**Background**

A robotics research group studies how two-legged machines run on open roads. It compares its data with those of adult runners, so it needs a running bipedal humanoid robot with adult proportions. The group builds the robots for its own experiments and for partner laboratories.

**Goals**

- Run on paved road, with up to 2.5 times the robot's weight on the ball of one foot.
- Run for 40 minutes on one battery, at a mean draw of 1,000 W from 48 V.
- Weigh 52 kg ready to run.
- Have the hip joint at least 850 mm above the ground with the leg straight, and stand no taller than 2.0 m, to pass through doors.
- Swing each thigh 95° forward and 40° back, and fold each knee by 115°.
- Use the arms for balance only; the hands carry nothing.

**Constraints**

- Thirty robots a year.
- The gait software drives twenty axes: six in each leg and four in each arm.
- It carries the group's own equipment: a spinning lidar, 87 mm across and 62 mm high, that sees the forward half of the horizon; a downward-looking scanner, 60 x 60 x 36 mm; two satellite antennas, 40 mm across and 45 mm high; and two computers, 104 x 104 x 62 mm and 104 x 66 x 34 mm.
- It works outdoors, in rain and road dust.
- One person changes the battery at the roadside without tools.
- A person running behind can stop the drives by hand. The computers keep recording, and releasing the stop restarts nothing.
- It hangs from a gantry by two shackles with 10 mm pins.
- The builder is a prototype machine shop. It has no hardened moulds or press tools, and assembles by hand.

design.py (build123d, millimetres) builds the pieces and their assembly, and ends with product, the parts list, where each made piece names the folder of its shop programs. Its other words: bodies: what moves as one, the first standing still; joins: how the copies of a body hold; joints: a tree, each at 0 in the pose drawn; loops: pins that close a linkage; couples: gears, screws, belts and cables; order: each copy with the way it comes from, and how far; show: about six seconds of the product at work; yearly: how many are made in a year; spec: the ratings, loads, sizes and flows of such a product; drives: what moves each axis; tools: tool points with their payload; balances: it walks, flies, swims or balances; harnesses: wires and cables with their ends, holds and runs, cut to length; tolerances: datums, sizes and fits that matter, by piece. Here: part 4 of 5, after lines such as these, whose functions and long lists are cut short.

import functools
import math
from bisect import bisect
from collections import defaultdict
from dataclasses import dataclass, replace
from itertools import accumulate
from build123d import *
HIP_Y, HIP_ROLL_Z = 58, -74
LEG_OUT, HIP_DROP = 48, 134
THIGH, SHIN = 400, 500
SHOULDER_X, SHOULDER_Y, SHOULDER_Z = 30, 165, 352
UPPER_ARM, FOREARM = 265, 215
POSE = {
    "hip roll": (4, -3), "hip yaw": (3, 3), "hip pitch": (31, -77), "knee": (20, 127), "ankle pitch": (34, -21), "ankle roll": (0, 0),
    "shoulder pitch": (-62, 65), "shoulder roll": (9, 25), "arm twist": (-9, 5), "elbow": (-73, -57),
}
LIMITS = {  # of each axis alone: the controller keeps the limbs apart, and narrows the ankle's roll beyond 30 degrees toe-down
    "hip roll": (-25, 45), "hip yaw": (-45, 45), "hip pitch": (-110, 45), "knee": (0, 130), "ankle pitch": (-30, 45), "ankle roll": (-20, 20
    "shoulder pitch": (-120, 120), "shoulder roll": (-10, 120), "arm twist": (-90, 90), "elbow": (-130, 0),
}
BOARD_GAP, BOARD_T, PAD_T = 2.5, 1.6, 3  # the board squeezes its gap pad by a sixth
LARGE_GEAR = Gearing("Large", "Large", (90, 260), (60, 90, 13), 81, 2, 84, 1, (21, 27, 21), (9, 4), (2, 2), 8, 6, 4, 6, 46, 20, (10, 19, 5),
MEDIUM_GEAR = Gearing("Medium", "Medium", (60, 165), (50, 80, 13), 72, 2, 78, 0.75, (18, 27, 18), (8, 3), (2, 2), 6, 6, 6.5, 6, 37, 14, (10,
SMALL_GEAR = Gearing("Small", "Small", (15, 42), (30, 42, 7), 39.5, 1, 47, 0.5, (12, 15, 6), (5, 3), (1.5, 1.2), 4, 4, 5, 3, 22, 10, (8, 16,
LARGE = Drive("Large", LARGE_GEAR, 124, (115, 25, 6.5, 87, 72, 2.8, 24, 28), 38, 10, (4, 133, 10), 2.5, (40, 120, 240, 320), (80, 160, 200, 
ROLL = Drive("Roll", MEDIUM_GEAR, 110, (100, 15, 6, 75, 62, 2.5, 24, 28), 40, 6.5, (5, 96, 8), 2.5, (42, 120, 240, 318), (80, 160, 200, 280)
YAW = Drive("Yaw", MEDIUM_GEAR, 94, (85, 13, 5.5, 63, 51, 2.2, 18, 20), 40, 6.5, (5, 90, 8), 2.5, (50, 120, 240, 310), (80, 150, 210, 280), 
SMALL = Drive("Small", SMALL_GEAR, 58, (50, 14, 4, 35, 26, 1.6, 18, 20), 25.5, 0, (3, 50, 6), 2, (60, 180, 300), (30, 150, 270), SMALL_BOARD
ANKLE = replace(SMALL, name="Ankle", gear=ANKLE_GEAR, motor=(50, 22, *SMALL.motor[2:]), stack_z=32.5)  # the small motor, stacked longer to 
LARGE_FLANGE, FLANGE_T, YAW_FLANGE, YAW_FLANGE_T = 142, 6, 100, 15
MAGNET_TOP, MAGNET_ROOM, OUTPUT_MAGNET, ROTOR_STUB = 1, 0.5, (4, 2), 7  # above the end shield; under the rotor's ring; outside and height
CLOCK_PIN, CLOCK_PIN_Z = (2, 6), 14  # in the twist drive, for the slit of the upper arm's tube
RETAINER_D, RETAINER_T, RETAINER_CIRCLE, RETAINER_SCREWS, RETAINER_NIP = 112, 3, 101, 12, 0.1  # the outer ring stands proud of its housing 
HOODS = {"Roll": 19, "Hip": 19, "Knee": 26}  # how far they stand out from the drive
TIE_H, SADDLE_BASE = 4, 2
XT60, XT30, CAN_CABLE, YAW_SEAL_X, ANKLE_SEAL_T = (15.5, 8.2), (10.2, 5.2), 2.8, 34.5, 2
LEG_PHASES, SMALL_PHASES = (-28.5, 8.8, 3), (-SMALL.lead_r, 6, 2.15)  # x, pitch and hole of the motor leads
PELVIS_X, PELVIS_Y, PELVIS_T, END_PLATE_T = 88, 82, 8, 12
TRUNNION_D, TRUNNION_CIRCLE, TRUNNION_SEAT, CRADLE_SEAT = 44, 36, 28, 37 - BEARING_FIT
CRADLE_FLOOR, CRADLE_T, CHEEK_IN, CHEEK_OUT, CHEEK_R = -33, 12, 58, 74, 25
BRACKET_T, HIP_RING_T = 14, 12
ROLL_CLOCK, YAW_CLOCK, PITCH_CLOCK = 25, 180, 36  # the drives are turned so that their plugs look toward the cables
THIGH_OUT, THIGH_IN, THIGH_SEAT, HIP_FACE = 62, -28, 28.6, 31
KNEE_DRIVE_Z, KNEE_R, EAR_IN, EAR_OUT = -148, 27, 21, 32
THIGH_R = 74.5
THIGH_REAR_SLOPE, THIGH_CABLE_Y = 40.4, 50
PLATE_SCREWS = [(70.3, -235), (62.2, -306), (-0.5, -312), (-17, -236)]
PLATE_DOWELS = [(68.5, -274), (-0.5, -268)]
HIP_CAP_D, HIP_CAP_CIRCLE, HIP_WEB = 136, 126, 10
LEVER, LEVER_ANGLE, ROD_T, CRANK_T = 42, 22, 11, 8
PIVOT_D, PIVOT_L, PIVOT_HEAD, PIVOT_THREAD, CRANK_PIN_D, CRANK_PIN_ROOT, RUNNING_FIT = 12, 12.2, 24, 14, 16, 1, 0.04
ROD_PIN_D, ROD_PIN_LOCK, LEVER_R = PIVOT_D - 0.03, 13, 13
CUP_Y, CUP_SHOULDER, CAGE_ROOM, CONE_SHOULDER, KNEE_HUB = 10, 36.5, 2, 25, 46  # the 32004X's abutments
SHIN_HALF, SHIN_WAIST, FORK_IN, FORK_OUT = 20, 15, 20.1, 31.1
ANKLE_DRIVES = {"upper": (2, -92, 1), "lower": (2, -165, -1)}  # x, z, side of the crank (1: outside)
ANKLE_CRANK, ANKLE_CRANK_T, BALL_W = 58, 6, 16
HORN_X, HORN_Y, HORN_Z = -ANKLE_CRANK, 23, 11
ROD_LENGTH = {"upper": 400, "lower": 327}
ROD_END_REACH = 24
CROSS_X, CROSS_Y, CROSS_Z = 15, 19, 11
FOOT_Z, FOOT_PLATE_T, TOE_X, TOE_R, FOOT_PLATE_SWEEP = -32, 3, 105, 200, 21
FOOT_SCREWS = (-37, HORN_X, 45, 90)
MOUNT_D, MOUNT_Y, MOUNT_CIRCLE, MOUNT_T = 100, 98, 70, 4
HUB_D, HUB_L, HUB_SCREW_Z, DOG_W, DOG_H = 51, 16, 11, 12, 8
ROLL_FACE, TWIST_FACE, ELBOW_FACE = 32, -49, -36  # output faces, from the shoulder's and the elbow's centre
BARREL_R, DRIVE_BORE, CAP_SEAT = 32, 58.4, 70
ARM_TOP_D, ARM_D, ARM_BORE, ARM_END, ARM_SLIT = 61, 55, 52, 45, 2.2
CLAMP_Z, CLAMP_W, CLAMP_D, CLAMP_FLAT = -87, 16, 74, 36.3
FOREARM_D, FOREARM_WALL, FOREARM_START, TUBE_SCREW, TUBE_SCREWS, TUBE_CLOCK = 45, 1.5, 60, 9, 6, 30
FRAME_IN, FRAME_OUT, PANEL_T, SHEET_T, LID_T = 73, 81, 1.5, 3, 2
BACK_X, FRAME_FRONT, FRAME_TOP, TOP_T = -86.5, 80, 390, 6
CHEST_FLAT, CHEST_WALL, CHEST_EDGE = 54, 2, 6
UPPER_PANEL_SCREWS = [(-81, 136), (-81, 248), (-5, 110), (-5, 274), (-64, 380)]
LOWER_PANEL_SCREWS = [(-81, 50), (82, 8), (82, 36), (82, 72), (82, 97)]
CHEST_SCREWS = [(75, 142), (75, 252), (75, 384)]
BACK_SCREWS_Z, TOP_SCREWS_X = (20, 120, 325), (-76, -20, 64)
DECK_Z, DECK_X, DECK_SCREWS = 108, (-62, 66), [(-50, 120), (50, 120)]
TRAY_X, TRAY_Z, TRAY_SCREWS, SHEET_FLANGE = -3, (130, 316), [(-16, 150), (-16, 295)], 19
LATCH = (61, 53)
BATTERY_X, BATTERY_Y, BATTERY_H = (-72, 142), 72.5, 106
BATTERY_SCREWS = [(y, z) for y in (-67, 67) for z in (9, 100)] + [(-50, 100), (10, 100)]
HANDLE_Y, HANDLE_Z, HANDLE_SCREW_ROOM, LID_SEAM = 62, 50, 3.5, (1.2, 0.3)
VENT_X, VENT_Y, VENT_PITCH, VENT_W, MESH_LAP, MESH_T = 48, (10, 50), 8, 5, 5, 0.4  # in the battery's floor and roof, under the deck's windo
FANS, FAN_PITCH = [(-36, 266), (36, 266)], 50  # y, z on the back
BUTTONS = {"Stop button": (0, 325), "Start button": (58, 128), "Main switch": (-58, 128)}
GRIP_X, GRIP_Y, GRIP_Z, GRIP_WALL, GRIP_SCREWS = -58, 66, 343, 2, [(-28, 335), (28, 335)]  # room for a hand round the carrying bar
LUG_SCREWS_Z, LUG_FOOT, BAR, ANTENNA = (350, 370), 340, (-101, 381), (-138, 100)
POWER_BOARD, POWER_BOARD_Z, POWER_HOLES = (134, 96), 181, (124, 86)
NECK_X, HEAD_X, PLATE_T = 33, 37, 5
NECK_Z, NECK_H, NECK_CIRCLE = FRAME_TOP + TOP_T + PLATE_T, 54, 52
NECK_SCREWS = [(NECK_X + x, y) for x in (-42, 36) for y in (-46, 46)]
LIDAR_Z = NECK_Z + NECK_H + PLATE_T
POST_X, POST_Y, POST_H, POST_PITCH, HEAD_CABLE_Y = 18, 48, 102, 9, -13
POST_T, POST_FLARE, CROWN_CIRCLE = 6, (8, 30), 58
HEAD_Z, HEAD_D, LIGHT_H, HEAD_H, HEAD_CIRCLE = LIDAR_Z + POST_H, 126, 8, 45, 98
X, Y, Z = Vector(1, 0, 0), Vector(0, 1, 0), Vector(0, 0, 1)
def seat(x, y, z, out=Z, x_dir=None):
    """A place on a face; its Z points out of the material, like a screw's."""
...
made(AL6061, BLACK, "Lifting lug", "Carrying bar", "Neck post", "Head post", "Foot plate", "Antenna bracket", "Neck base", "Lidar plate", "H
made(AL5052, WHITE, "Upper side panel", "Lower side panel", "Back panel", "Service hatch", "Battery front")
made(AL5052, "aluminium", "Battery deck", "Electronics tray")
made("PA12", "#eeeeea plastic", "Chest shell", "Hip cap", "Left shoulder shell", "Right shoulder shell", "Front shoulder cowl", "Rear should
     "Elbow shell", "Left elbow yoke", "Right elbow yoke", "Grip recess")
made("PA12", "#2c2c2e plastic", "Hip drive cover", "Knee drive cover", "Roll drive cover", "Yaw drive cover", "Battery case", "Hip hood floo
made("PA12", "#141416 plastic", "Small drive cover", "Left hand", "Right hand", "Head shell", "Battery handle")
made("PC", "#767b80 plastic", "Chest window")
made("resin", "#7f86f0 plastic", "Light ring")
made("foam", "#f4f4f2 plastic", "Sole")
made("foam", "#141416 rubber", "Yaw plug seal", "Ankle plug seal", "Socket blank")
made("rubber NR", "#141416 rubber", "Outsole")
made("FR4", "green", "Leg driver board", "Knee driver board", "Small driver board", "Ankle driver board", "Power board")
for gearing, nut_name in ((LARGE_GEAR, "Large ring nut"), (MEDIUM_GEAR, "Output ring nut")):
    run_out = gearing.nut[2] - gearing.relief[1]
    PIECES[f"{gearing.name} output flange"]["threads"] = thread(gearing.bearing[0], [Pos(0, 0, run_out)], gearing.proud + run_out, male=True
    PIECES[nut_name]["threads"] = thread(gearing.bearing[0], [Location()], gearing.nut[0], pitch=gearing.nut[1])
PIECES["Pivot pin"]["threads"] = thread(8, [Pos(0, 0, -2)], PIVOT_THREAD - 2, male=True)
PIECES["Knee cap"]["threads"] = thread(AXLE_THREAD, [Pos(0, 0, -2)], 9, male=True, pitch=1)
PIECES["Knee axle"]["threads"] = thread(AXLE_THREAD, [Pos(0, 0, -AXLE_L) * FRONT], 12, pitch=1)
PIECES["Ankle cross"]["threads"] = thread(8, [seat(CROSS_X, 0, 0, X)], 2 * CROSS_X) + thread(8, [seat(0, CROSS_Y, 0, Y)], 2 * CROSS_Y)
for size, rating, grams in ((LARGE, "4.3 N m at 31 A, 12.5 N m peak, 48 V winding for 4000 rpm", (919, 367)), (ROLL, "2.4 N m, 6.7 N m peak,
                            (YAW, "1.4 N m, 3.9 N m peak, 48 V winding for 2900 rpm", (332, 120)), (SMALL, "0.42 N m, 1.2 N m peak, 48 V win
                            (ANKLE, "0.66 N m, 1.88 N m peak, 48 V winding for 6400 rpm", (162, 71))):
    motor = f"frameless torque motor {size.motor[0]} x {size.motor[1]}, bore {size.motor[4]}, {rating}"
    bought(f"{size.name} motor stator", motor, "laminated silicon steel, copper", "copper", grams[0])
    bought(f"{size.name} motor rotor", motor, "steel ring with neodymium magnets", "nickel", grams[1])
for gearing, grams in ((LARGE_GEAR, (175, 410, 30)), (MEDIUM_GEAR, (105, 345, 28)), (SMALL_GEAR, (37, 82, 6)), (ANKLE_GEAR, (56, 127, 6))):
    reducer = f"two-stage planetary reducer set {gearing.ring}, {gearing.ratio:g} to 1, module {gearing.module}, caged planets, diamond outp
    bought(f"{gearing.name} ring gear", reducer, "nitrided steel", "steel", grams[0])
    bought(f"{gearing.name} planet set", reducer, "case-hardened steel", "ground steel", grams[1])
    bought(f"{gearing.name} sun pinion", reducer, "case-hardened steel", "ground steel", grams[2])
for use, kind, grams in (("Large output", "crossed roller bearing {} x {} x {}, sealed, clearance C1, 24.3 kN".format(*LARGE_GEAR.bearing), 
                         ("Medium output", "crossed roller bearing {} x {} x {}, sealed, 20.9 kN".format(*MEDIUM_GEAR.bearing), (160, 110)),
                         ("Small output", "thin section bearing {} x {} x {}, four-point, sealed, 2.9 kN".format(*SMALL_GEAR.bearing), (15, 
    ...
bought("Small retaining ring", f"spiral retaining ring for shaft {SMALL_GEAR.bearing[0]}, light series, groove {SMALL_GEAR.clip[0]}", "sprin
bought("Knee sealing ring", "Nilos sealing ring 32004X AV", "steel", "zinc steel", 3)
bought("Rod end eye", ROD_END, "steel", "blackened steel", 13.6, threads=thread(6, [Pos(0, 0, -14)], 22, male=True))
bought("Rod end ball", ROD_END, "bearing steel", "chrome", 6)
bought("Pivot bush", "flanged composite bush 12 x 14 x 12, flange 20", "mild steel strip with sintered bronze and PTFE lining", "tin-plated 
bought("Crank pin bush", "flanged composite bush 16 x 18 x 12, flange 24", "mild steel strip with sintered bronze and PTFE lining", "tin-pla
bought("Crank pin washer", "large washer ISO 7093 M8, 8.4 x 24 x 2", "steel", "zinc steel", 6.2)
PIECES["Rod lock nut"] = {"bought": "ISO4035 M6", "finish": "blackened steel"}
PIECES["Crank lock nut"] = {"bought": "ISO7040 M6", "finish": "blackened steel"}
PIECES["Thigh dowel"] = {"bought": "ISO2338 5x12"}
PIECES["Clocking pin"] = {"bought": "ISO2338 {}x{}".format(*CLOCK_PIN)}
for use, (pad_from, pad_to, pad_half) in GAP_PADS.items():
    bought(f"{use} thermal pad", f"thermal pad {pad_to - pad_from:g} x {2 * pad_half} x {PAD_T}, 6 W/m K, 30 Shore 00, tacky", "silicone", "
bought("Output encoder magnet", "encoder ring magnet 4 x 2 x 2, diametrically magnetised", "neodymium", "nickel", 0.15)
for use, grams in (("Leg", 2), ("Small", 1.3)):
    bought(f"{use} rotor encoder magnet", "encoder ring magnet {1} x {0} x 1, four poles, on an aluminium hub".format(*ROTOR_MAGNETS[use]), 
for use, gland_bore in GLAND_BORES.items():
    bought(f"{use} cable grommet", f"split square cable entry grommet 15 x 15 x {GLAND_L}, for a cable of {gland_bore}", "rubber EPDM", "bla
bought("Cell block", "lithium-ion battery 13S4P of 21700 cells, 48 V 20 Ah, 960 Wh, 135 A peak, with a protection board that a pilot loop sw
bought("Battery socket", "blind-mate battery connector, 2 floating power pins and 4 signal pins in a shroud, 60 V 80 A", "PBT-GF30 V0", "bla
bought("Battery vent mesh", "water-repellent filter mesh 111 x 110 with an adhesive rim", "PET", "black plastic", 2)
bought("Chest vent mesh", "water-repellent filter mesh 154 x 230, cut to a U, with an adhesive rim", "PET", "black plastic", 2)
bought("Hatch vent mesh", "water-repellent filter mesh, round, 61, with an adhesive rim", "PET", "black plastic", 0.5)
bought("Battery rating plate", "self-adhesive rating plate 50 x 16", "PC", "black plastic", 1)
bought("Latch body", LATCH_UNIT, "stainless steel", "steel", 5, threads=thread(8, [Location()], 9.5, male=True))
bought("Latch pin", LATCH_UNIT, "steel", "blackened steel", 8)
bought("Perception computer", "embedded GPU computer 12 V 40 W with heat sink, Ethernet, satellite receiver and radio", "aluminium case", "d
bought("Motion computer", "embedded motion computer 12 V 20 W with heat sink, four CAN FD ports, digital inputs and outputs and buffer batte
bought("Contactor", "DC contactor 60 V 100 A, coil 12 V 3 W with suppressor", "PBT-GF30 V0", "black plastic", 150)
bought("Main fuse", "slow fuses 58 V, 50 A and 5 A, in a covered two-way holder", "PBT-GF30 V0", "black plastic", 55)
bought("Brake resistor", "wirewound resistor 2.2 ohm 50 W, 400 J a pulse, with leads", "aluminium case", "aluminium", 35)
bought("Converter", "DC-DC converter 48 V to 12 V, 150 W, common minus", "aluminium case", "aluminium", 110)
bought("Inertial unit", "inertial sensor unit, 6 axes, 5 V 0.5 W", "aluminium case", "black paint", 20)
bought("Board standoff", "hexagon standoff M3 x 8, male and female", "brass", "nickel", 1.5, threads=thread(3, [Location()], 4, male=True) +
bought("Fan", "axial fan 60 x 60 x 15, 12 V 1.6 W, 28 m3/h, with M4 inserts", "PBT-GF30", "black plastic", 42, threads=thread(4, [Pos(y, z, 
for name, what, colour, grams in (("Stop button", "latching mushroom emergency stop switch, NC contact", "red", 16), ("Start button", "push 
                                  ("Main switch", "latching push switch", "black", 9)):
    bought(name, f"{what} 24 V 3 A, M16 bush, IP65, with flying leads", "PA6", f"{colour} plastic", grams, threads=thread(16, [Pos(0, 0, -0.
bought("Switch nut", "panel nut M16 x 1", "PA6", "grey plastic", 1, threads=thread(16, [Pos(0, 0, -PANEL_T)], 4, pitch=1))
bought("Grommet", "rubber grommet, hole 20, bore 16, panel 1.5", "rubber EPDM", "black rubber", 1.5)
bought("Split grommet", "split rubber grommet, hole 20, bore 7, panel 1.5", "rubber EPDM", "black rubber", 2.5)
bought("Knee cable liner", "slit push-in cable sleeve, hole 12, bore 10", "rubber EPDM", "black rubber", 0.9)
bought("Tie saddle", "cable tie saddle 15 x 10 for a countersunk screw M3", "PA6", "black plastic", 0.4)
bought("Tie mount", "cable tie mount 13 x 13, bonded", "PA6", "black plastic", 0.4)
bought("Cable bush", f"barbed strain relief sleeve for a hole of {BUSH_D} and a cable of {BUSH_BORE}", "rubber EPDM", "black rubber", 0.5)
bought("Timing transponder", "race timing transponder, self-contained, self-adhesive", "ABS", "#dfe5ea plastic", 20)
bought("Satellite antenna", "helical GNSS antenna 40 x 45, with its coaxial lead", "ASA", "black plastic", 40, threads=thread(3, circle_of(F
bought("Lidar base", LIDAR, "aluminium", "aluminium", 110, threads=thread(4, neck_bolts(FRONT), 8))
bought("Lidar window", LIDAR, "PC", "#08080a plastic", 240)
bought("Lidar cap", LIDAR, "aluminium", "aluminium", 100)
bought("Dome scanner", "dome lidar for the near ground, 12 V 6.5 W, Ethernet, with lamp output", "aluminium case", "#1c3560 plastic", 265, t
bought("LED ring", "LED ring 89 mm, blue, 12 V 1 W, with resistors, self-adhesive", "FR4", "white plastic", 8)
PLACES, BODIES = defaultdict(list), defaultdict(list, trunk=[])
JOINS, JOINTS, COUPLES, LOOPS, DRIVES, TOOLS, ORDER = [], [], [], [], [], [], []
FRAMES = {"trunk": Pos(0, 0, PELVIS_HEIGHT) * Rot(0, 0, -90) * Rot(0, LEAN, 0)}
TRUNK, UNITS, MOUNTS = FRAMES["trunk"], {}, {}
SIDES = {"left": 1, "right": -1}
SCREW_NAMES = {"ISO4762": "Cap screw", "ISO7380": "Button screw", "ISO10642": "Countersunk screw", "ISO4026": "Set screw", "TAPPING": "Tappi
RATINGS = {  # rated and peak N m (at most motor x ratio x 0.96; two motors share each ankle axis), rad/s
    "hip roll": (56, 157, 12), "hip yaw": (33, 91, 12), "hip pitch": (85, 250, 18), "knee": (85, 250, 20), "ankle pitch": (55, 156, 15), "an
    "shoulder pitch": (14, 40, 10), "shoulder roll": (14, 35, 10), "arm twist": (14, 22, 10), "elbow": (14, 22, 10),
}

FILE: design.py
def point(place, x=0, y=0, z=0):
    return [round(v, 4) for v in (place * Pos(x, y, z)).position]


def way(place, direction):
    return [round(v, 7) for v in (place * Pos(Vector(direction).normalized())).position - place.position]


def copy_of(piece, body, place, *joins):
    PLACES[piece].append(place)
    name = f"{piece}-{len(PLACES[piece])}"
    BODIES[body].append(name)
    JOINS.extend([name, other, how] for other, how in joins)
    return name


def put(steps, piece, body, place, come=Z, *joins, travel=120):
    """Places a copy and adds its step; it comes from that way of its own frame."""
    name = copy_of(piece, body, place, *joins)
    steps.append({"put": [name], "from": way(place, come), "travel": travel})
    return name


def put_group(steps, name, own_steps, place, come, travel=150):
    steps += [{"group": name, "steps": own_steps}, {"put": ["@" + name], "from": way(place, come), "travel": travel}]


def fasten(steps, size, body, places, lift=10, lock="thread lock"):
    """Screws of one size; machine screws are locked against shaking."""
    standard, thread = size.split()
    piece = f"{SCREW_NAMES[standard]} {thread}" + ("" if standard == "TAPPING" else f", {lock}")
    PIECES[piece] = {"bought": size, "finish": "blackened steel"}
    names = [copy_of(piece, body, p) for p in places]
    for direction in dict.fromkeys(tuple(way(p, Z)) for p in places):
        steps.append({"put": [n for n, p in zip(names, places) if tuple(way(p, Z)) == direction], "from": direction, "travel": float(thread.split("x")[1]) + lift})
    return names


def bearing(steps, name, place, come, outer_body, inner_body, housing_copy):
    rings = copy_of(f"{name} outer ring", outer_body, place, (housing_copy, "press")), copy_of(f"{name} inner ring", inner_body, place)
    steps.append({"put": list(rings), "from": way(place, come), "travel": 40})
    return rings[1]


def tie_mount(steps, name, body, place, carrier):
    """A bonded mount for a cable tie; the cable runs along its X."""
    MOUNTS[name] = put(steps, "Tie mount", body, place, Z, (carrier, "glue"), travel=15), place


def tie_saddle(steps, name, body, place, screw_length=8):
    """A screwed mount, for the ties at the ends of the moving loops."""
    MOUNTS[name] = put(steps, "Tie saddle", body, place, travel=15), place
    fasten(steps, f"ISO10642 M3x{screw_length}", body, [place * Pos(0, 0, SADDLE_BASE)])


def sided(place, s):
    """A place on a left piece, or its like on the mirrored one."""
    at, along, out = (Vector(v[0], s * v[1], v[2]) for v in (point(place), way(place, X), way(place, Z)))
    return Plane(at, x_dir=along, z_dir=out).location


def hinge(side, name, on, moves, offset, axis):
    """Adds a driven axis at its angle in the stride, and gives the frame of the link that it moves."""
    sign = 1 if axis == Y else SIDES[side]
    angle = POSE[name][side == "right"]
    base = FRAMES[on] * Pos(offset[0], offset[1] * SIDES[side], offset[2])
    FRAMES[moves] = base * Rot(*(axis * (angle * sign)))
    JOINTS.append({"name": f"{side} {name}", "type": "hinge", "on": on, "moves": moves, "at": point(base), "axis": way(base, axis * sign), "range": [v - angle for v in LIMITS[name]]})
    return FRAMES[moves]


def close_drive(steps, name, cover):
    unit = UNITS[name]
    drive, top = unit["drive"], unit["place"] * Pos(0, 0, unit["drive"].shield_z)
    unit["cover"] = put(steps, cover, unit["body"], top, travel=25)
    fasten(steps, f"ISO4762 M{drive.small}x8", unit["body"], circle_of(top * Pos(0, 0, 2), drive.cover_circle, drive.cover_angles), lift=30)


def seal_hood(name, kind, cables):
    """The grommets go round the bundles, and slide into the hood's mouth with its floor."""
    unit, own = UNITS[name], []
    drive, top = unit["drive"], unit["place"] * Pos(0, 0, unit["drive"].shield_z)
    floor = put(own, f"{kind} hood floor", unit["body"], top)
    for k, cable in zip((1, -1), cables):
        place = top * gland_place(drive, HOODS[kind], k)
        MOUNTS[name, k] = put(own, f"{cable} cable grommet", unit["body"], place, X * k, (floor, "glue"), travel=15), place
    put_group(ORDER, f"{name} hood seal", own, top, X, 30)
    fasten(ORDER, "TAPPING 2.9x9.5", unit["body"], [top * hood_screw(drive, HOODS[kind])])


def build_drive(steps, name, drive, place, link, fixed, moving, come, cover=None, joint=None, board=None):
    """Builds a drive aside and puts it at its place. link: a frame whose X clocks the output flange."""
    gear, size, own, rotor = drive.gear, drive.name, [], f"{name} rotor"
    output = Plane(place.position, x_dir=way(link, X), z_dir=way(place, Z)).location
    family = drive.family
    case, front = put(own, f"{size} drive housing", fixed, place), []
    flange = put(front, f"{gear.output} output flange", moving, output)
    JOINS.append([bearing(front, f"{gear.output} output bearing", place, -Z, fixed, moving, case), flange, "press"])
    if gear.clip:
        front.append({"put": [copy_of(f"{gear.output} retaining ring", moving, place)], "in_place": "wound"})
    else:
        put(front, "Large ring nut" if drive is LARGE else "Output ring nut", moving, output, -Z)
    put_group(own, f"{name} output", front, place, -Z)
    if drive is LARGE:
        put(own, "Large bearing retainer", fixed, place, -Z)
        fasten(own, "ISO10642 M3x8", fixed, circle_of(place * Pos(0, 0, -RETAINER_T) * FRONT, RETAINER_CIRCLE, RETAINER_SCREWS))
    planets = put(own, f"{gear.name} planet set", moving, output, Z, (flange, "press"))
    put(own, f"{gear.name} ring gear", fixed, place, Z, (case, "press"))
    coils, rear = put(own, f"{size} motor stator", fixed, place * Pos(0, 0, drive.stack_z), Z, (case, "glue")), []
    shield, tail = put(rear, f"{size} end shield", fixed, place), place * Pos(0, 0, drive.shield_z + MAGNET_TOP)
    front_seat, rear_seat = (place * Pos(0, 0, z) for z in rotor_bearing_z(drive))
    race = bearing(rear, f"{family} rotor bearing", front_seat, -Z, fixed, rotor, shield)
    shaft = put(rear, f"{size} rotor shaft", rotor, place, -Z, (race, "press"))  # a tube anvil backs the inner ring, through the empty rear seat
    JOINS.append([bearing(rear, f"{family} rotor bearing", rear_seat, Z, fixed, rotor, shield), shaft, "press"])  # pressed on both rings, with the shaft's nose on the anvil
    sun = put(rear, f"{gear.name} sun pinion", rotor, place, -Z, (shaft, "press"))
    hub = put(rear, f"{size} rotor hub", rotor, place, -Z, (sun, "press"))
    magnets = put(rear, f"{size} motor rotor", rotor, place * Pos(0, 0, drive.stack_z), -Z, (hub, "glue"))
    put(rear, f"{family} rotor encoder magnet", rotor, tail, Z, (shaft, "glue"))
    put_group(own, f"{name} rotor set", rear, place, Z)
    fasten(own, f"ISO4762 M{drive.small}x6", fixed, circle_of(place * Pos(0, 0, drive.shield_z), drive.cover_circle, drive.shield_angles))
    rod = put(own, "Small encoder rod" if drive is SMALL else "Leg encoder rod", moving, tail, Z, (flange, "glue"))
    put(own, "Output encoder magnet", moving, tail, Z, (rod, "glue"))
    put(own, f"{family} thermal pad", fixed, place * Pos(0, 0, drive.shield_z), Z, (shield, "glue"))
    driver = put(own, f"{board or family} driver board", fixed, place * Pos(0, 0, drive.board_z))
    fasten(own, f"ISO4762 M{drive.small}x6", fixed, circle_of(place * Pos(0, 0, drive.board_z + BOARD_T), *drive.board[1:]))
    UNITS[name] = {"drive": drive, "place": place, "body": fixed, "housing": case, "stator": coils, "shield": shield, "board": driver}
    if cover:
        close_drive(own, name, cover)
    put_group(steps, f"{name} drive", own, place, come)
    joint = joint or name
    axis = next(j["axis"] for j in JOINTS if j["name"] == joint)
    flipped = next(j["moves"] for j in JOINTS if j["name"] == joint) == fixed
    JOINTS.append({"name": rotor, "type": "hinge", "on": fixed, "moves": rotor, "at": point(place), "axis": axis})
    COUPLES.append({"follows": rotor, "drive": joint, "ratio": -gear.ratio if flipped else gear.ratio, "between": [sun, planets], "unit": True})
    rated, peak, speed = RATINGS[name.split(" ", 1)[1]]
    DRIVES.append({"joint": name, "by": [coils, magnets], "rated": rated, "peak": peak, "speed": round(math.degrees(speed)), "brake": False})


def build_hip(side):
    s, cradle, hip = SIDES[side], f"{side} cradle", f"{side} hip"
    roll = hinge(side, "hip roll", "trunk", cradle, (0, HIP_Y, HIP_ROLL_Z), X)
    yaw = hinge(side, "hip yaw", cradle, hip, (0, 0, 0), Z) * Rot(0, 0, 90 - 90 * s)
    cheek = roll * seat(-CHEEK_IN, 0, 0, X, Z)
    build_drive(ORDER, f"{side} hip roll", ROLL, TRUNK * roll_mount(s) * Pos(0, 0, ROLL.seat - END_PLATE_T) * FRONT, cheek, "trunk", cradle, Z)
    fasten(ORDER, "ISO10642 M5x20", "trunk", mount_screws(TRUNK * roll_mount(s), ROLL))
    frame = put(ORDER, "Hip cradle", cradle, roll, X)
    tie_saddle(ORDER, cradle, cradle, roll * CRADLE_SADDLES[s])
    fasten(ORDER, "ISO4762 M6x30", cradle, output_screws(cheek, MEDIUM_GEAR))
    bearing(ORDER, "Trunnion bearing", roll * seat(CHEEK_OUT - 7, 0, 0, X), Z, cradle, "trunk", frame)
    build_drive(ORDER, f"{side} hip yaw", YAW, roll * Pos(0, 0, CRADLE_FLOOR - YAW.seat) * Rot(0, 0, YAW_CLOCK), yaw, cradle, hip, Z)
    unit = UNITS[f"{side} hip yaw"]
    put(ORDER, "Yaw plug seal", cradle, unit["place"] * seat(YAW_SEAL_X, 0, YAW.shield_z, X), Y, (unit["shield"], "glue"), travel=15)
    close_drive(ORDER, f"{side} hip yaw", "Yaw drive cover")
    fasten(ORDER, "ISO10642 M5x20", cradle, mount_screws(roll * seat(0, 0, CRADLE_FLOOR - CRADLE_T, -Z), YAW))
    put(ORDER, "Hip bracket", hip, yaw, -Z)
    fasten(ORDER, "ISO4762 M6x25", hip, output_screws(yaw * seat(0, 0, YAW_OUTPUT_Z - BRACKET_T, -Z), MEDIUM_GEAR))
    thigh = hinge(side, "hip pitch", hip, f"{side} thigh", (0, LEG_OUT, -HIP_DROP), Y)
    place = FRAMES[hip] * seat(0, s * (HIP_RING_Y + LARGE.seat), -HIP_DROP, Y * -s, -X) * Rot(0, 0, s * PITCH_CLOCK)
    build_drive(ORDER, f"{side} hip pitch", LARGE, place, thigh, hip, f"{side} thigh", -Z)
    fasten(ORDER, "ISO4762 M4x16", hip, mount_screws(place * Pos(0, 0, LARGE.seat - FLANGE_T) * FRONT, LARGE))


def crank_angle(shin, foot, which, s):
    """The angle about Y from straight back at which the crank's ball lies a rod's length from the foot's."""
    x, z, out = ANKLE_DRIVES[which]
    ball = (shin.inverse() * foot * Pos(HORN_X, s * out * (HORN_Y + BALL_W / 2), HORN_Z)).position - Vector(x, s * out * CRANK_BALL_Y, z)
    reach = (ball.length ** 2 + ANKLE_CRANK ** 2 - ROD_LENGTH[which] ** 2) / (2 * ANKLE_CRANK * math.hypot(ball.X, ball.Z))
    return math.degrees(math.atan2(ball.Z, -ball.X) + math.acos(reach))


def build_shin(side, steps):
    s, link, cross_body, foot_body = SIDES[side], f"{side} shin", f"{side} ankle cross", f"{side} foot"
    shin = FRAMES[link]
    cross = hinge(side, "ankle pitch", link, cross_body, (0, 0, -SHIN), Y)
    foot = hinge(side, "ankle roll", cross_body, foot_body, (0, 0, 0), X)
    beam, cones = put(steps, f"{side.title()} shin", link, shin), []
    for k in (1, -1):
        cones.append(bearing(steps, "Knee bearing", shin * seat(0, k * CUP_Y, 0, Y * k), Z, link, f"{side} thigh", beam))
        put(steps, "Knee sealing ring", f"{side} thigh", shin * seat(0, k * CONE_Y, 0, Y * k))
        if k > 0:
            put(steps, "Knee spacer", f"{side} thigh", shin * seat(0, CUP_Y, 0, -Y))
        put(steps, "Pivot bush", link, shin * seat(0, k * FORK_IN, -SHIN, Y * -k), Z, (beam, "press"), travel=14)
    own = []
    bracket = put(own, "Foot bracket", foot_body, foot)
    for k in (1, -1):
        put(own, "Pivot bush", foot_body, foot * seat(k * (CROSS_X + 1.1), 0, 0, X * -k), Z, (bracket, "press"), travel=14)
    put(own, "Ankle cross", cross_body, cross)
    for k in (1, -1):
        put(own, "Pivot pin", cross_body, cross * seat(k * CROSS_X, 0, 0, X * k), travel=30)
    plate = put(own, "Foot plate", foot_body, foot, -Z)
    fasten(own, "ISO7380 M4x10", foot_body, [foot * seat(x, 0, FOOT_Z - FOOT_PLATE_T, -Z) for x in FOOT_SCREWS])
    sole = put(own, "Sole", foot_body, foot, -Z, (plate, "glue"))
    put(own, "Outsole", foot_body, foot, -Z, (sole, "glue"))
    put_group(steps, foot_body, own, shin, -Z)
    for k in (1, -1):
        put(steps, "Pivot pin", cross_body, cross * seat(0, k * CROSS_Y, 0, Y * k), travel=30)
    for (which, (x, z, out)), axis, other in zip(reversed(ANKLE_DRIVES.items()), ("ankle roll", "ankle pitch"), ("ankle pitch", "ankle roll")):
        k, crank_body, rod_body = s * out, f"{side} {which} crank", f"{side} {which} rod"
        place = shin * seat(x, k * ANKLE_MOUNT_Y, z, Y * -k, Z * -1)
        crank = shin * Pos(x, 0, z) * Rot(0, crank_angle(shin, foot, which, s), 0) * seat(0, k * (ANKLE_MOUNT_Y + SMALL_GEAR.proud), 0, Y * k, -X)
        JOINTS.append({"name": crank_body, "type": "hinge", "on": link, "moves": crank_body, "at": point(place), "axis": way(shin, Y)})
        build_drive(steps, f"{side} {axis}", ANKLE, place, crank, link, crank_body, Z, "Small drive cover", crank_body, "Ankle")
        DRIVES[-1]["with"] = f"{side} {other}"  # both motors move both axes, though each is listed under one
        fasten(steps, "ISO10642 M3x10", link, mount_screws(place * Pos(0, 0, -MOUNT_T) * FRONT, ANKLE))
        seal = place * seat(0, 0, ANKLE.back_z + ANKLE_SEAL_T * (s < 0), Z * s)
        foam = put(steps, "Ankle plug seal", link, seal, Z * s, (UNITS[f"{side} {axis}"]["cover"], "glue"), travel=15)
        if which == "lower":
            put(steps, "Socket blank", link, seal * Pos(0, 0, s * ANKLE_SEAL_T), Z * s, (foam, "glue"), travel=15)
        put(steps, "Ankle crank", crank_body, crank)
        fasten(steps, "ISO4762 M3x10", crank_body, output_screws(crank * Pos(0, 0, ANKLE_CRANK_T - 2), SMALL_GEAR))
        balls = [crank * Pos(ANKLE_CRANK, 0, -BALL_W / 2), foot * seat(HORN_X, k * (HORN_Y + BALL_W / 2), HORN_Z, Y * k)]
        own, along = [], (balls[0].position - balls[1].position).normalized()
        eyes = [Plane(b.position, x_dir=Vector(way(shin, Y)).cross(along), z_dir=along * n).location for b, n in zip(balls, (1, -1))]
        put(own, f"{which.title()} ankle rod", rod_body, eyes[0] * Pos(0, 0, ROD_END_REACH - ROD_LENGTH[which]))
        for eye, ball, carrier in zip(eyes, balls, (crank_body, foot_body)):
            end = [{"put": [copy_of("Rod end eye", rod_body, eye), copy_of("Rod end ball", carrier, ball)]}]
            put(end, "Rod lock nut", rod_body, eye * Pos(0, 0, -ROD_END_REACH), -Z)
            put_group(own, f"{rod_body} end at {carrier}", end, eye, Z)
        put_group(steps, rod_body, own, shin, Z - X, 60)
        fasten(steps, "ISO4762 M6x30", crank_body, [crank * Pos(ANKLE_CRANK, 0, ANKLE_CRANK_T)])
        put(steps, "Crank lock nut", crank_body, balls[0] * Pos(0, 0, -BALL_W / 2) * FRONT, travel=9)
        fasten(steps, "ISO4762 M6x25", foot_body, sunk(balls[1:], -BALL_W / 2))
        JOINTS.append({"name": rod_body, "type": "ball", "on": crank_body, "moves": rod_body, "at": point(balls[0]), "axis": way(eyes[0], Z)})
        LOOPS.append({"between": [rod_body, foot_body], "type": "ball", "at": point(balls[1]), "axis": way(shin, Y)})
    return beam, cones


def build_leg(side):
    s, link, crank_body, rod_body = SIDES[side], f"{side} thigh", f"{side} knee crank", f"{side} knee rod"
    thigh, steps, lower = FRAMES[link], [], []
    shin = hinge(side, "knee", link, f"{side} shin", (0, 0, -THIGH), Y)
    truss = put(steps, f"{side.title()} thigh", link, thigh)
    tie_saddle(steps, f"{side} thigh in", link, thigh * sided(HIP_SADDLE, s))
    tie_mount(steps, f"{side} thigh out", link, thigh * seat(-THIGH_R, s * THIGH_CABLE_Y, -140, -X, -Z), truss)
    tie_mount(steps, f"{side} thigh low", link, thigh * Pos(0, 0, KNEE_DRIVE_Z) * Rot(0, -THIGH_REAR_SLOPE, 0) * seat(-THIGH_R, s * THIGH_CABLE_Y, -27, -X, -Z), truss)
    tie_saddle(steps, f"{side} thigh hollow", link, thigh * sided(KNEE_SADDLE, s))
    place = thigh * Pos(0, 0, KNEE_DRIVE_Z) * Rot(0, PITCH_CLOCK, 0) * seat(0, s * (THIGH_SEAT - LARGE.seat), 0, Y * s, -X)
    crank = thigh * Pos(0, 0, KNEE_DRIVE_Z) * Rot(0, POSE["knee"][s < 0] + LEVER_ANGLE, 0) * seat(0, s * (CRANK_Y + CRANK_T), 0, Y * -s, Z)
    JOINTS.append({"name": crank_body, "type": "hinge", "on": link, "moves": crank_body, "at": point(crank), "axis": way(thigh, Y)})
    build_drive(steps, f"{side} knee", LARGE, place, crank, link, crank_body, -Z, None, crank_body, "Knee")
    fasten(steps, "ISO4762 M4x16", link, mount_screws(place * Pos(0, 0, LARGE.seat - FLANGE_T) * FRONT, LARGE))
    put(steps, "Knee crank", crank_body, crank)
    fasten(steps, "ISO10642 M6x18", crank_body, output_screws(crank * Pos(0, 0, CRANK_T), LARGE_GEAR))
    beam, cones = build_shin(side, lower)
    rod, own = Location(point(crank, LEVER, 0, CRANK_T + CRANK_Y), thigh.orientation), []
    bar = put(own, "Knee rod", rod_body, rod)
    for bush, z in (("Crank pin bush", 0), ("Pivot bush", -KNEE_ROD)):
        put(own, bush, rod_body, rod * seat(0, s * ROD_T / 2, z, Y * s), Z, (bar, "press"))
    put_group(lower, rod_body, own, shin, X + Z)
    put(lower, "Knee rod pin", f"{side} shin", shin * seat(LEVER_X, 0, LEVER_Z, Y), Z, (beam, "press"))
    fasten(lower, "ISO4026 M4x8", f"{side} shin", [shin * seat(ROD_PIN_SCREW[0], s * ROD_PIN_LOCK, ROD_PIN_SCREW[2])])
    put_group(steps, f"{side} lower leg", lower, thigh, Y * -s)
    put(steps, "Crank pin washer", crank_body, crank * Pos(LEVER, 0, CRANK_T + PIVOT_L))
    fasten(steps, "ISO7380 M8x12", crank_body, [crank * Pos(LEVER, 0, CRANK_T + PIVOT_L + 2)])
    JOINTS.append({"name": rod_body, "type": "hinge", "on": crank_body, "moves": rod_body, "at": point(rod), "axis": way(thigh, Y)})
    LOOPS.append({"between": [rod_body, f"{side} shin"], "at": point(rod, z=-KNEE_ROD), "axis": way(thigh, Y)})
    for x, z in PLATE_DOWELS:
        put(steps, "Thigh dowel", link, thigh * seat(x, s * (THIGH_IN + 8), z, Y * -s), Z, (truss, "press"))
    put(steps, f"{side.title()} thigh plate", link, thigh, Y * -s)
    fasten(steps, "ISO10642 M4x12", link, [thigh * p for p in flank(PLATE_SCREWS, EAR_OUT, -s)])
    put(steps, "Knee axle", link, thigh * seat(0, s * EAR_OUT, -THIGH, Y * s), Z, *[(cone, "press") for cone in cones])
    nut = thigh * seat(0, -s * EAR_OUT, -THIGH, Y * -s)
    liner = (nut, Z, (put(steps, "Knee cap", link, nut), "press"))
    put_group(ORDER, f"{side} leg", steps, thigh, Y * s)
    fasten(ORDER, "ISO4762 M6x20", link, output_screws(thigh * seat(0, s * (HIP_FACE + HIP_WEB), 0, Y * s), LARGE_GEAR))
    cap = thigh * seat(0, s * (THIGH_OUT - 2), 0, Y * s, -Z)
    put(ORDER, "Hip cap", link, cap)
    fasten(ORDER, "ISO10642 M3x8", link, circle_of(cap * Pos(0, 0, 3), HIP_CAP_CIRCLE, 3))
    return liner


def mount_in_shell(steps, body, place, shell):
    face = place * Pos(0, 0, -MOUNT_T) * FRONT
    put(steps, "Drive sleeve ring", body, face, Z, (shell, "glue"))
    fasten(steps, "ISO10642 M3x10", body, mount_screws(face, SMALL))


def build_arm(side):
    s, name = SIDES[side], side.title()
    shoulder_body, yoke_body, upper_body, fore_body = (f"{side} {link}" for link in ("shoulder", "arm yoke", "upper arm", "forearm"))
    shoulder = hinge(side, "shoulder pitch", "trunk", shoulder_body, (SHOULDER_X, SHOULDER_Y, SHOULDER_Z), Y)
    yoke = hinge(side, "shoulder roll", shoulder_body, yoke_body, (0, 0, 0), X)
    upper = hinge(side, "arm twist", yoke_body, upper_body, (0, 0, 0), Z)
    fore = hinge(side, "elbow", upper_body, fore_body, (0, 0, -UPPER_ARM), Y)

    own, mount, hub = [], TRUNK * seat(SHOULDER_X, s * MOUNT_Y, SHOULDER_Z, Y * s, -X), shoulder * seat(0, s * HUB_Y, 0, Y * s)
    put(own, "Shoulder mount", "trunk", mount * Pos(0, 0, FRAME_OUT - MOUNT_Y))
    build_drive(own, f"{side} shoulder pitch", SMALL, mount * Pos(0, 0, -MOUNT_T) * FRONT, hub, "trunk", shoulder_body, Z, "Small drive cover")
    fasten(own, "ISO10642 M3x10", "trunk", mount_screws(mount, SMALL))
    put_group(ORDER, f"{side} shoulder mount", own, mount, Z)
    fasten(ORDER, "ISO4762 M3x16", "trunk", circle_of(mount * Pos(0, 0, -7), MOUNT_CIRCLE, 6))
    put(ORDER, "Shoulder hub", shoulder_body, hub)
    fasten(ORDER, "ISO4762 M3x10", shoulder_body, output_screws(hub * Pos(0, 0, 4), SMALL_GEAR))

    own, leg = [], yoke * seat(ROLL_FACE + ARM_BRACKET_T - 2, 0, 0, X, Z)
    shell = put(own, f"{name} shoulder shell", shoulder_body, shoulder)
    bush = shoulder * Rot(0, 0, 90 - 90 * s) * SHOULDER_BUSH
    MOUNTS[shoulder_body] = put(own, "Cable bush", shoulder_body, bush, Z, (shell, "press")), bush
    build_drive(own, f"{side} shoulder roll", SMALL, shoulder * ROLL_DRIVE, leg, shoulder_body, yoke_body, Z, "Small drive cover")
    mount_in_shell(own, shoulder_body, shoulder * ROLL_DRIVE, shell)
    fasten(own, "TAPPING 2.9x6.5", shoulder_body, [shoulder * BARREL_SCREWS[s]])
    put_group(ORDER, shoulder_body, own, hub, Z)
    fasten(ORDER, "ISO4762 M3x12", shoulder_body, radial(hub * Pos(0, 0, HUB_SCREW_Z), HUB_D + 12, 4))

    steps, twist = [], upper * seat(0, 0, TWIST_Z, -Z)
    build_drive(steps, f"{side} arm twist", SMALL, twist, yoke, upper_body, yoke_body, Z, "Small drive cover")
    put(steps, "Twist bearing retainer", upper_body, twist, -Z)
    fasten(steps, "ISO10642 M3x10", upper_body, mount_screws(twist * Pos(0, 0, -MOUNT_T) * FRONT, SMALL))
    sleeve, case = upper * Rot(0, 0, 90 * s), UNITS[f"{side} arm twist"]["housing"]
    put(steps, "Clocking pin", upper_body, clock_pins(twist)[s > 0] * Pos(0, 0, 1.4 - CLOCK_PIN[1]), Z, (case, "glue"))
    tube = put(steps, "Upper arm tube", upper_body, sleeve, -Z, (case, "clamp"))
    clamp = put(steps, "Arm clamp", upper_body, upper * Pos(0, 0, CLAMP_Z), -Z, (tube, "clamp"), travel=160)
    fasten(steps, "ISO4762 M4x16", upper_body, [upper * Pos(0, 0, CLAMP_Z) * CLAMP_SCREW])
    tie_saddle(steps, f"{side} clamp", upper_body, upper * Pos(0, 0, CLAMP_Z) * CLAMP_SADDLES[s], 6)
    MOUNTS[upper_body] = put(steps, "Cable bush", upper_body, sleeve * ARM_BUSH, Z, (tube, "press")), sleeve * ARM_BUSH
    put(steps, "Arm bracket", yoke_body, yoke)
    fasten(steps, "ISO4762 M3x10", yoke_body, output_screws(yoke * Pos(0, 0, TWIST_FACE + 4), SMALL_GEAR))
    put_group(ORDER, upper_body, steps, yoke, X)
    fasten(ORDER, "ISO4762 M3x10", yoke_body, output_screws(leg, SMALL_GEAR))
    put(ORDER, "Front shoulder cowl", yoke_body, yoke, X)
    fasten(ORDER, "ISO4762 M3x6", yoke_body, [yoke * seat(40, 0, YOKE_SCREW_Z, X)])
    put(ORDER, "Rear shoulder cowl", yoke_body, yoke, -X)
    fasten(ORDER, "ISO4762 M3x10", yoke_body, [yoke * seat(COWL_SCREW_X, 0, TWIST_FACE + ARM_FOOT_T / 2, -X)])

    steps, elbow = [], upper * Pos(0, 0, -UPPER_ARM) * Rot(0, 0, 90 - 90 * s)
    barrel = put(steps, "Elbow shell", upper_body, elbow)
    build_drive(steps, f"{side} elbow", SMALL, elbow * ELBOW_DRIVE, fore, upper_body, fore_body, Z, "Small drive cover")
    mount_in_shell(steps, upper_body, elbow * ELBOW_DRIVE, barrel)
    fork = put(steps, f"{name} elbow yoke", fore_body, fore, Y * -s)
    cheek = fore * seat(0, s * (ELBOW_FACE - YOKE_CHEEK), 0, Y * -s)
    put(steps, "Elbow sleeve disc", fore_body, cheek, Z, (fork, "glue"))
    fasten(steps, "ISO4762 M3x14", fore_body, output_screws(cheek * Pos(0, 0, -3), SMALL_GEAR))
    put(steps, "Forearm tube", fore_body, fore * Pos(0, 0, -FOREARM), -Z)
    hand = put(steps, f"{name} hand", fore_body, fore * Pos(0, 0, -FOREARM), -Z)
    for z in (-FOREARM_START - TUBE_SCREW, TUBE_SCREW - FOREARM):
        fasten(steps, "TAPPING 2.9x9.5", fore_body, radial(fore * Pos(0, 0, z), FOREARM_D, TUBE_SCREWS, TUBE_CLOCK))
    put_group(ORDER, fore_body, steps, upper, -Z)
    fasten(ORDER, "TAPPING 2.9x9.5", upper_body, radial(elbow * Pos(0, 0, ARM_END + TUBE_SCREW), ARM_D, TUBE_SCREWS, TUBE_CLOCK))
    TOOLS.append({"on": hand, "at": point(fore, 0, 0, -FOREARM - 85), "payload_kg": 0})
    return [(shoulder_body, shoulder * ROLL_DRIVE, shell), (upper_body, elbow * ELBOW_DRIVE, barrel)]


def on_trunk(places):
    return [TRUNK * p for p in places]

def build_pelvis():
    put(ORDER, "Pelvis rear plate", "trunk", TRUNK)
    put(ORDER, "Inertial unit", "trunk", TRUNK * seat(-PELVIS_X, 0, IMU_SEATS[0].position.Z, -X))
    fasten(ORDER, "ISO4762 M3x8", "trunk", on_trunk(sunk(IMU_SEATS, -3)))
    for side in SIDES:
        build_hip(side)
    own = []
    put(own, "Pelvis top plate", "trunk", TRUNK)
    for side, s in SIDES.items():
        frame = put(own, f"{side.title()} side frame", "trunk", TRUNK)
        for which, x in (("rear", -61), ("front", -47)):
            tie_mount(own, f"{side} {which} rail", "trunk", TRUNK * seat(x, s * FRAME_IN, 246, Y * -s, Z), frame)
        tie_mount(own, f"{side} aerial", "trunk", TRUNK * seat(-14, s * FRAME_IN, AERIAL_GROMMETS[1][1], Y * -s), frame)
        fasten(own, "ISO4762 M5x12", "trunk", on_trunk(frame_foot_screws(s, 5.2 - PELVIS_T)))
    put_group(ORDER, "trunk frame", own, TRUNK, Z)
    fasten(ORDER, "ISO4762 M5x12", "trunk", on_trunk(end_plate_screws(-1, -5.2)))
    put(ORDER, "Pelvis front plate", "trunk", TRUNK, X)
    for s in SIDES.values():
        place = TRUNK * seat(PELVIS_X, s * HIP_Y, HIP_ROLL_Z, X)
        put(ORDER, "Hip trunnion", "trunk", place)
        fasten(ORDER, "ISO4762 M3x10", "trunk", circle_of(place * Pos(0, 0, 4), TRUNNION_CIRCLE, 6))
    fasten(ORDER, "ISO4762 M5x12", "trunk", on_trunk(end_plate_screws(1, -5.2)))


POWER_PLACE = seat(TRAY_X - SHEET_T - 8, 0, POWER_BOARD_Z, -X, -Y)


def build_chest():
    own = []
    put(ORDER, "Battery deck", "trunk", TRUNK * Pos(0, 0, DECK_Z), X, travel=170)
    put(own, "Electronics tray", "trunk", TRUNK * seat(TRAY_X, 0, 0, -X, Z))
    for name, (z, *_) in COMPUTERS.items():
        put(own, name, "trunk", TRUNK * seat(TRAY_X, 0, z, X))
        fasten(own, "ISO7380 M3x6", "trunk", [TRUNK * seat(TRAY_X + 3, y, up, X) for y, up in computer_holes(name)])
    for name, (y, z, *_) in SWITCHGEAR.items():
        put(own, name, "trunk", TRUNK * seat(TRAY_X - SHEET_T, y, z, -X, -Y))
        fasten(own, "ISO7380 M3x6", "trunk", on_trunk(back(switchgear_holes(name), TRAY_X - SHEET_T - 3)))
    for place in on_trunk(back(POWER_SCREWS, TRAY_X - SHEET_T)):
        put(own, "Board standoff", "trunk", place)
    put(own, "Power board", "trunk", TRUNK * POWER_PLACE)
    fasten(own, "ISO7380 M3x8", "trunk", on_trunk(back(POWER_SCREWS, POWER_PLACE.position.X - BOARD_T)))
    put_group(ORDER, "electronics", own, TRUNK, X, 170)
    for s in SIDES.values():
        fasten(ORDER, "ISO4762 M3x8", "trunk", on_trunk(flank(DECK_SCREWS + TRAY_SCREWS, FRAME_OUT - 3.2, s)))
    put(ORDER, "Top plate", "trunk", TRUNK)
    fasten(ORDER, "ISO7380 M4x12", "trunk", [TRUNK * seat(x, s * FRAME_Y, TOP_Z) for x in TOP_SCREWS_X for s in (1, -1)])
    for side, s in SIDES.items():
        place = TRUNK * seat(0, PANEL_Y if s > 0 else -FRAME_OUT, 0, -Y)
        panel = put(ORDER, "Upper side panel", "trunk", place, Z * -s)
        put(ORDER, "Lower side panel", "trunk", place, Z * -s)
        fasten(ORDER, "ISO7380 M3x8", "trunk", on_trunk(flank(UPPER_PANEL_SCREWS + LOWER_PANEL_SCREWS, PANEL_Y, s)))
        put(ORDER, "Grommet", "trunk", TRUNK * flank([ARM_GROMMET], PANEL_Y, s)[0], travel=15)
        tie_saddle(ORDER, f"{side} flank", "trunk", TRUNK * seat(FLANK_SADDLE[0], s * PANEL_Y, FLANK_SADDLE[1], Y * s, -Z))
    put(ORDER, "Timing transponder", "trunk", TRUNK * seat(23, -PANEL_Y, 163, -Y), Z, (panel, "glue"))


def build_head():
    steps, top, neck, head = [], [], TRUNK * Pos(NECK_X, 0, 0), TRUNK * Pos(HEAD_X, 0, HEAD_Z)
    put(steps, "Lidar plate", "trunk", neck * Pos(0, 0, LIDAR_Z - PLATE_T))
    for s in SIDES.values():
        put(steps, "Head post", "trunk", TRUNK * seat(POST_X, s * POST_Y + POST_T / 2, LIDAR_Z, -Y), Y)
    fasten(steps, "ISO4762 M3x10", "trunk", on_trunk(post_screws(LIDAR_Z - PLATE_T, -Z)))
    steps.append({"put": [copy_of(f"Lidar {part}", "trunk", neck * Pos(0, 0, LIDAR_Z)) for part in ("base", "window", "cap")], "from": way(TRUNK, Z), "travel": 120})
    put(steps, "Neck post", "trunk", neck * Pos(0, 0, NECK_Z), -Z)
    put(steps, "Neck base", "trunk", neck * Pos(0, 0, TOP_Z), -Z)
    fasten(steps, "ISO4762 M4x70", "trunk", neck_bolts(neck * seat(0, 0, TOP_Z, -Z)))
    floor, inside = put(top, "Head floor", "trunk", head), head * Pos(0, 0, PLATE_T)
    put(top, "Dome scanner", "trunk", inside)
    fasten(top, "ISO4762 M3x10", "trunk", circle_of(head * FRONT, 56, 2, -45))
    put(top, "LED ring", "trunk", inside, Z, (floor, "glue"))
    put_group(ORDER, "neck", steps, TRUNK, Z)
    fasten(ORDER, "ISO7380 M4x10", "trunk", [TRUNK * seat(x, y, NECK_Z) for x, y in NECK_SCREWS])
    put_group(ORDER, "head", top, TRUNK, Z)
    fasten(ORDER, "ISO4762 M3x10", "trunk", on_trunk(post_screws(HEAD_Z + PLATE_T, Z)))
    put(ORDER, "Light ring", "trunk", inside, Z, (floor, "glue"))
    put(ORDER, "Head shell", "trunk", inside * Pos(0, 0, LIGHT_H))
    fasten(ORDER, "TAPPING 2.9x13", "trunk", circle_of(head * FRONT, HEAD_CIRCLE, 3, 60))
    for x, y in TOP_GROMMETS:
        put(ORDER, "Split grommet", "trunk", TRUNK * Pos(x, y, TOP_Z), travel=15)


def build_back():
    own, rail = [], []
    panel = put(own, "Back panel", "trunk", TRUNK * seat(PANEL_X, 0, 0, X))
    for side, s in {**SIDES, "middle": 0}.items():
        for level, z in (("upper", 112), ("lower", 72)):
            tie_mount(own, f"{side} {level} back", "trunk", TRUNK * seat(PANEL_X, s * LEG_GROMMETS[1][0], z, -X, -Z), panel)
    for level, y, z in (("plus", -POLE_Y, 165), ("minus", POLE_Y, 92), ("pilot", -SOCKET_PITCH / 2 - 1, 92), ("data", SOCKET_PITCH / 2 + 1, 92)):
        tie_mount(own, f"battery {level}", "trunk", TRUNK * seat(BACK_X, y, z, X, Z), panel)
    put(own, "Battery socket", "trunk", TRUNK * seat(BACK_X, 0, SOCKET_Z, X))
    fasten(own, "ISO7380 M3x8", "trunk", on_trunk(back(SOCKET_SCREWS)))
    for name, place in zip(BUTTONS, on_trunk(back(BUTTONS.values()))):
        put(own, name, "trunk", place)
        put(own, "Switch nut", "trunk", place, -Z)
    put(own, "Grip recess", "trunk", TRUNK, X)
    fasten(own, "TAPPING 2.9x9.5", "trunk", on_trunk(back(GRIP_SCREWS)))
    for place in on_trunk(back(LEG_GROMMETS + AERIAL_GROMMETS)):
        put(own, "Grommet", "trunk", place)
    put_group(ORDER, "back", own, TRUNK, -X, 40)
    fasten(ORDER, "ISO7380 M3x8", "trunk", on_trunk(back(BACK_SCREWS)))
    put(rail, "Carrying bar", "trunk", TRUNK * seat(BAR[0], 5 - FRAME_Y, BAR[1], Y))
    for s in SIDES.values():
        put(rail, "Lifting lug", "trunk", TRUNK * Pos(0, s * FRAME_Y, 0), Y * s)
        fasten(rail, "ISO4762 M4x16", "trunk", on_trunk(flank([BAR], FRAME_Y + 5, s)))
        put(rail, "Antenna bracket", "trunk", TRUNK * seat(0, 0, LUG_FOOT - 1.5 - 1.5 * s, Z * s), Z * -s)
        fasten(rail, "ISO7380 M3x8", "trunk", [TRUNK * seat(x, s * FRAME_Y, LUG_FOOT - 3, -Z) for x in BRACKET_SCREWS])
    put_group(ORDER, "carrying rail", rail, TRUNK, -X)
    fasten(ORDER, "ISO4762 M4x16", "trunk", on_trunk(back([(s * FRAME_Y, z) for s in (1, -1) for z in LUG_SCREWS_Z], PANEL_X - 8)))
    for s in SIDES.values():
        put(ORDER, "Satellite antenna", "trunk", TRUNK * Pos(ANTENNA[0], s * ANTENNA[1], LUG_FOOT))
        fasten(ORDER, "ISO7380 M3x8", "trunk", on_trunk(antenna_screws(s, LUG_FOOT - 3)), lock="nylon patch")


def build_hatch():
    own = []
    hatch = put(own, "Service hatch", "trunk", TRUNK * seat(PANEL_X - PANEL_T, 0, 0, X))
    for y, z in FANS:
        put(own, "Fan", "trunk", TRUNK * seat(PANEL_X, y, z, X))
        fasten(own, "ISO7380 M4x10", "trunk", on_trunk(back(fan_holes(y, z), PANEL_X - PANEL_T)))
        put(own, "Hatch vent mesh", "trunk", TRUNK * seat(PANEL_X - PANEL_T, y, z, -X), Z, (hatch, "glue"), travel=15)
    put_group(ORDER, "hatch", own, TRUNK, -X, 80)
    fasten(ORDER, "ISO7380 M3x8", "trunk", on_trunk(back(HATCH_SCREWS, PANEL_X - PANEL_T)))


def build_battery():
    own, lid, front = [], [], TRUNK * seat(BATTERY_X[1], 0, 0, X)
    case = put(own, "Battery case", "battery", TRUNK)
    for place in (seat(0, 0, 2 * MESH_T, -Z), seat(0, 0, BATTERY_H + 1.5 - 2 * MESH_T)):
        put(own, "Battery vent mesh", "battery", TRUNK * place, Z, (case, "glue"), travel=15)
    put(own, "Cell block", "battery", TRUNK, X, travel=235)
    plate = put(lid, "Battery front", "battery", front)
    put(lid, "Battery handle", "battery", front * Pos(0, HANDLE_Z, LID_T))
    fasten(lid, "TAPPING 2.9x9.5", "battery", [front * seat(s * HANDLE_Y, HANDLE_Z, 0, -Z) for s in (1, -1)])
    put(lid, "Battery rating plate", "battery", front * Pos(-20, 87, LID_T), Z, (plate, "glue"))
    put_group(own, "battery lid", lid, TRUNK, X)
    fasten(own, "TAPPING 2.9x9.5", "battery", [front * Pos(y, z, LID_T) for y, z in BATTERY_SCREWS])
    put_group(ORDER, "battery", own, TRUNK, X, 180)
    for side, s in SIDES.items():
        place, latch = TRUNK * flank([LATCH], PANEL_Y, s)[0], f"{side} latch"
        ORDER.append({"put": [copy_of("Latch body", "trunk", place), copy_of("Latch pin", latch, place)], "from": way(place, Z), "travel": 30})
        JOINTS.append({"name": latch, "type": "slide", "on": "trunk", "moves": latch, "at": point(place), "axis": way(place, Z), "range": [0, 5]})  # a quarter turn parks it
    JOINTS.append({"name": "battery", "type": "slide", "on": "trunk", "moves": "battery", "at": point(TRUNK, z=BATTERY_H / 2), "axis": way(TRUNK, X), "range": [0, 170],
                   "comes_out": True, "after": {"left latch": 5, "right latch": 5}})


def build_robot():
    build_pelvis()
    build_chest()
    barrels = [barrel for side in SIDES for barrel in build_arm(side)]
    liners = [build_leg(side) for side in SIDES]
    build_head()
    build_back()
    build_hatch()
    for (side, s), liner in zip(SIDES.items(), liners):
        put(ORDER, "Knee cable liner", f"{side} thigh", *liner, travel=25)
        for axis, cover, onward in (("hip roll", "Roll", "Leg"), ("hip pitch", "Hip", "Leg"), ("knee", "Knee", "Ankle")):
            close_drive(ORDER, f"{side} {axis}", f"{cover} drive cover")
            seal_hood(f"{side} {axis}", cover, ("Leg", onward))
        roll = UNITS[f"{side} hip roll"]
        MOUNTS[f"{side} roll cover"] = roll["cover"], roll["place"] * Pos(0, 0, ROLL.shield_z) * roll_bridge(-s)
    for link, place, shell in barrels:
        put(ORDER, "Joint cap", link, place * Pos(0, 0, CAP_SEAT), Z, (shell, "snap"), travel=20)
    chest = []
    shell = put(chest, "Chest shell", "trunk", TRUNK, X)
    put(chest, "Chest vent mesh", "trunk", TRUNK, -X, (shell, "glue"), travel=15)
    put_group(ORDER, "chest", chest, TRUNK, X, 120)
    for s in SIDES.values():
        fasten(ORDER, "ISO7380 M3x8", "trunk", on_trunk(flank(CHEST_SCREWS, FRAME_OUT + CHEST_WALL, s)))
    put(ORDER, "Chest window", "trunk", TRUNK, X, (shell, "glue"))
    build_battery()


build_robot()



# Rails:
#   48 V  battery, at 52 kg 21 A mean, 34 A rms and 135 A peak -> slow fuse 50 A -> contactor -> power board.
#         The pack is dead until its pilot loop is closed, through the robot's connector and the main switch.
#         Each leg, slow fuse 30 A: hip roll -> hip yaw -> hip pitch -> knee driver -> fuse 20 A -> upper ankle -> lower ankle driver, with one CAN bus.
#         At 52 kg a leg takes 21 A rms in a run, and the controller holds it to 100 A for 0.15 s, a third of its fuse's melting integral.
#         Each arm, fuse 5 A: shoulder pitch -> arm twist -> elbow driver, and a branch to the shoulder roll driver, with one CAN bus.
#         The wire is silicone for 200 C, and bears more than the fuse before it: AWG10 51 A, AWG12 38 A, AWG16 21 A, AWG20 12 A.
#         Each driver feeds its stator by three phase leads. One encoder chip reads the rotor's ring, another the output's absolute angle. There are no brakes.
#         Above 58 V the power board switches the brake resistor across the bus; it lives on the bus, so it works with the contactor or the pack open.
#         That branch has a slow 5 A fuse, and a monitor stops the robot if its transistor conducts unasked or the branch is open.
#         Each CAN bus is a jacketed twisted pair of 120 ohms from plug to plug, and ends in 120 ohms twice: a leg's on the power board and the lower ankle driver, an arm's on the shoulder roll and elbow drivers.
#   12 V  fuse 5 A -> converter ahead of the contactor, 8 A -> power board -> both computers and both fans.
#         A regulator of its own -> stop button -> start button -> self-holding relay, which switches the precharge on and feeds the contactor's coil.
#         Through 10 ohms the bus, with the idle drivers' 10 W on it, rises toward 93 % of an empty pack and 96 % of a full one; the contactor closes at 85 %, after 0.1 s.
#         The relay drops, and with it precharge and contactor, if that takes 0.3 s or the motion computer withdraws its permit (a fault, the radio stop). Only Start arms it again.
#         The perception computer feeds lidar, dome scanner (and so the LED ring) and antennas; the motion computer the inertial unit, at 5 V.
HARNESSES = []
LEG_WIRE, ANKLE_WIRE, ARM_WIRE = "AWG12", "AWG16", "AWG20"
LEG_BUNDLE, ANKLE_BUNDLE, SMALL_BUNDLE = 9, 6.2, 5
LEG_PAIR, ARM_PAIR = (0.14, CAN_CABLE), (0.08, 2.1)  # mm2 and diameter of the CAN cable; the finer one bends in the armpit


def harness(name, after, ends, holds, runs, wires=(), cables=()):
    HARNESSES.append({"name": name.capitalize(), "after": after, "ends": ends, "holds": holds, "runs": runs, "wires": list(wires), "cables": list(cables)})


def socket(on, by, place, **more):
    return {"on": on, "by": by, "at": point(place), "out": way(place, Z), "row": way(place, X), **more}


def power_socket(ref, **more):
    return {"board": "Power board-1", "ref": ref, **more}


def tied(mount, bundle, aside=0):
    copy, place = MOUNTS[mount]
    return {"tie": copy, "at": point(place, 0, aside, TIE_H + bundle / 2), "along": way(place, X)}


def bushed(mount):
    copy, place = MOUNTS[mount]
    return {"by": copy, "at": point(place), "along": way(place, Z)}


def braided(*via):
    return {"via": list(via), "cover": "braid"}


def led(frame, side, *points):
    return [point(frame, x, side * y, z) for x, y, z in points]


def leg_port(end, name, k, **more):
    """Power and CAN plug on one side of a leg's driver."""
    refs = ("J1", "J3") if k > 0 else ("J2", "J4")
    return {end + kind: {"board": UNITS[name]["board"], "ref": ref, "keyed": "both sockets carry the same bus", **more} for kind, ref in zip(("", " can"), refs)}


def small_port(end, name, k, **more):
    return {end: {"board": UNITS[name]["board"], "ref": "J1" if k > 0 else "J2", "keyed": "both sockets carry the same bus", **more}}


def gland(name, k):
    return {**bushed((name, k)), "after": f"@{name} hood seal"}


def can_pair(start, end, nets, pins, size=LEG_PAIR):
    return {"kind": f"2x{size[0]} twisted pair robot cable", "d": size[1], "from": start, "to": end,
            "cores": [[net, str(pin), str(pin), colour, 0.05] for net, pin, colour in zip(nets, pins, ("white", "green"))]}


def bus(name, after, ends, holds, runs, size, amps):
    """48 V and a CAN pair from the end "a" to the end "b"."""
    plus, data, pins = (2, ("a can", "b can"), (1, 2)) if "a can" in ends else (3, ("a", "b"), (4, 2))
    nets = ["+48V", "GND", "CANH", "CANL"]
    if ends["a"]["board"] == "Power board-1":
        limb = f"{'LEG' if 'a can' in ends else 'ARM'}_{name[0].upper()}"
        nets = [f"{limb}>+48V", "GND", f"{limb}_CANH>CANH", f"{limb}_CANL>CANL"]
    elif ends["a"]["board"].startswith("Knee"):
        nets[0] = "ANKLE_48V>+48V"
    wires = [[net, f"a.{pin}", f"b.{pin}", f"{size} {colour} silicone", amps] for net, pin, colour in zip(nets, (plus, 1), ("red", "black"))]
    harness(name, after, ends, holds, runs, wires, [can_pair(*data, nets[2:], pins, ARM_PAIR if size == ARM_WIRE else LEG_PAIR)])


def tails(end, hold, power, can, *via):
    return [[end, power, *via, hold], [f"{end} can", can, *via, hold]]


def wire_motor(name):
    unit = UNITS[name]
    drive, place = unit["drive"], unit["place"]
    size, amps, length = {LARGE: ("AWG12", 31, 27), ROLL: ("AWG14", 12.4, 18), YAW: ("AWG16", 7.2, 12.5), SMALL: ("AWG20", 4, 5.5), ANKLE: ("AWG20", 7.5, 5.5)}[drive]
    pitch, coils = min((SMALL_PHASES if drive.slim else LEG_PHASES)[1], 8), place * Pos(-drive.lead_r, 0, drive.rim_z - 2.5)
    ends = {"coils": socket(unit["stator"], "lead", coils * Rot(0, 0, -90), pitch=pitch), "driver": {"board": unit["board"], "ref": "J5", "out": way(place, -Z if drive.slim else -X)}}
    harness(f"{name} phases", unit["board"], ends, {}, [["coils", length, "driver"]],
            [[f"PHASE_{p}", f"coils.{k}", f"driver.{k}", f"{size} {colour} silicone", amps] for k, (p, colour) in enumerate(zip("ABC", ("yellow", "red", "blue")), 1)])
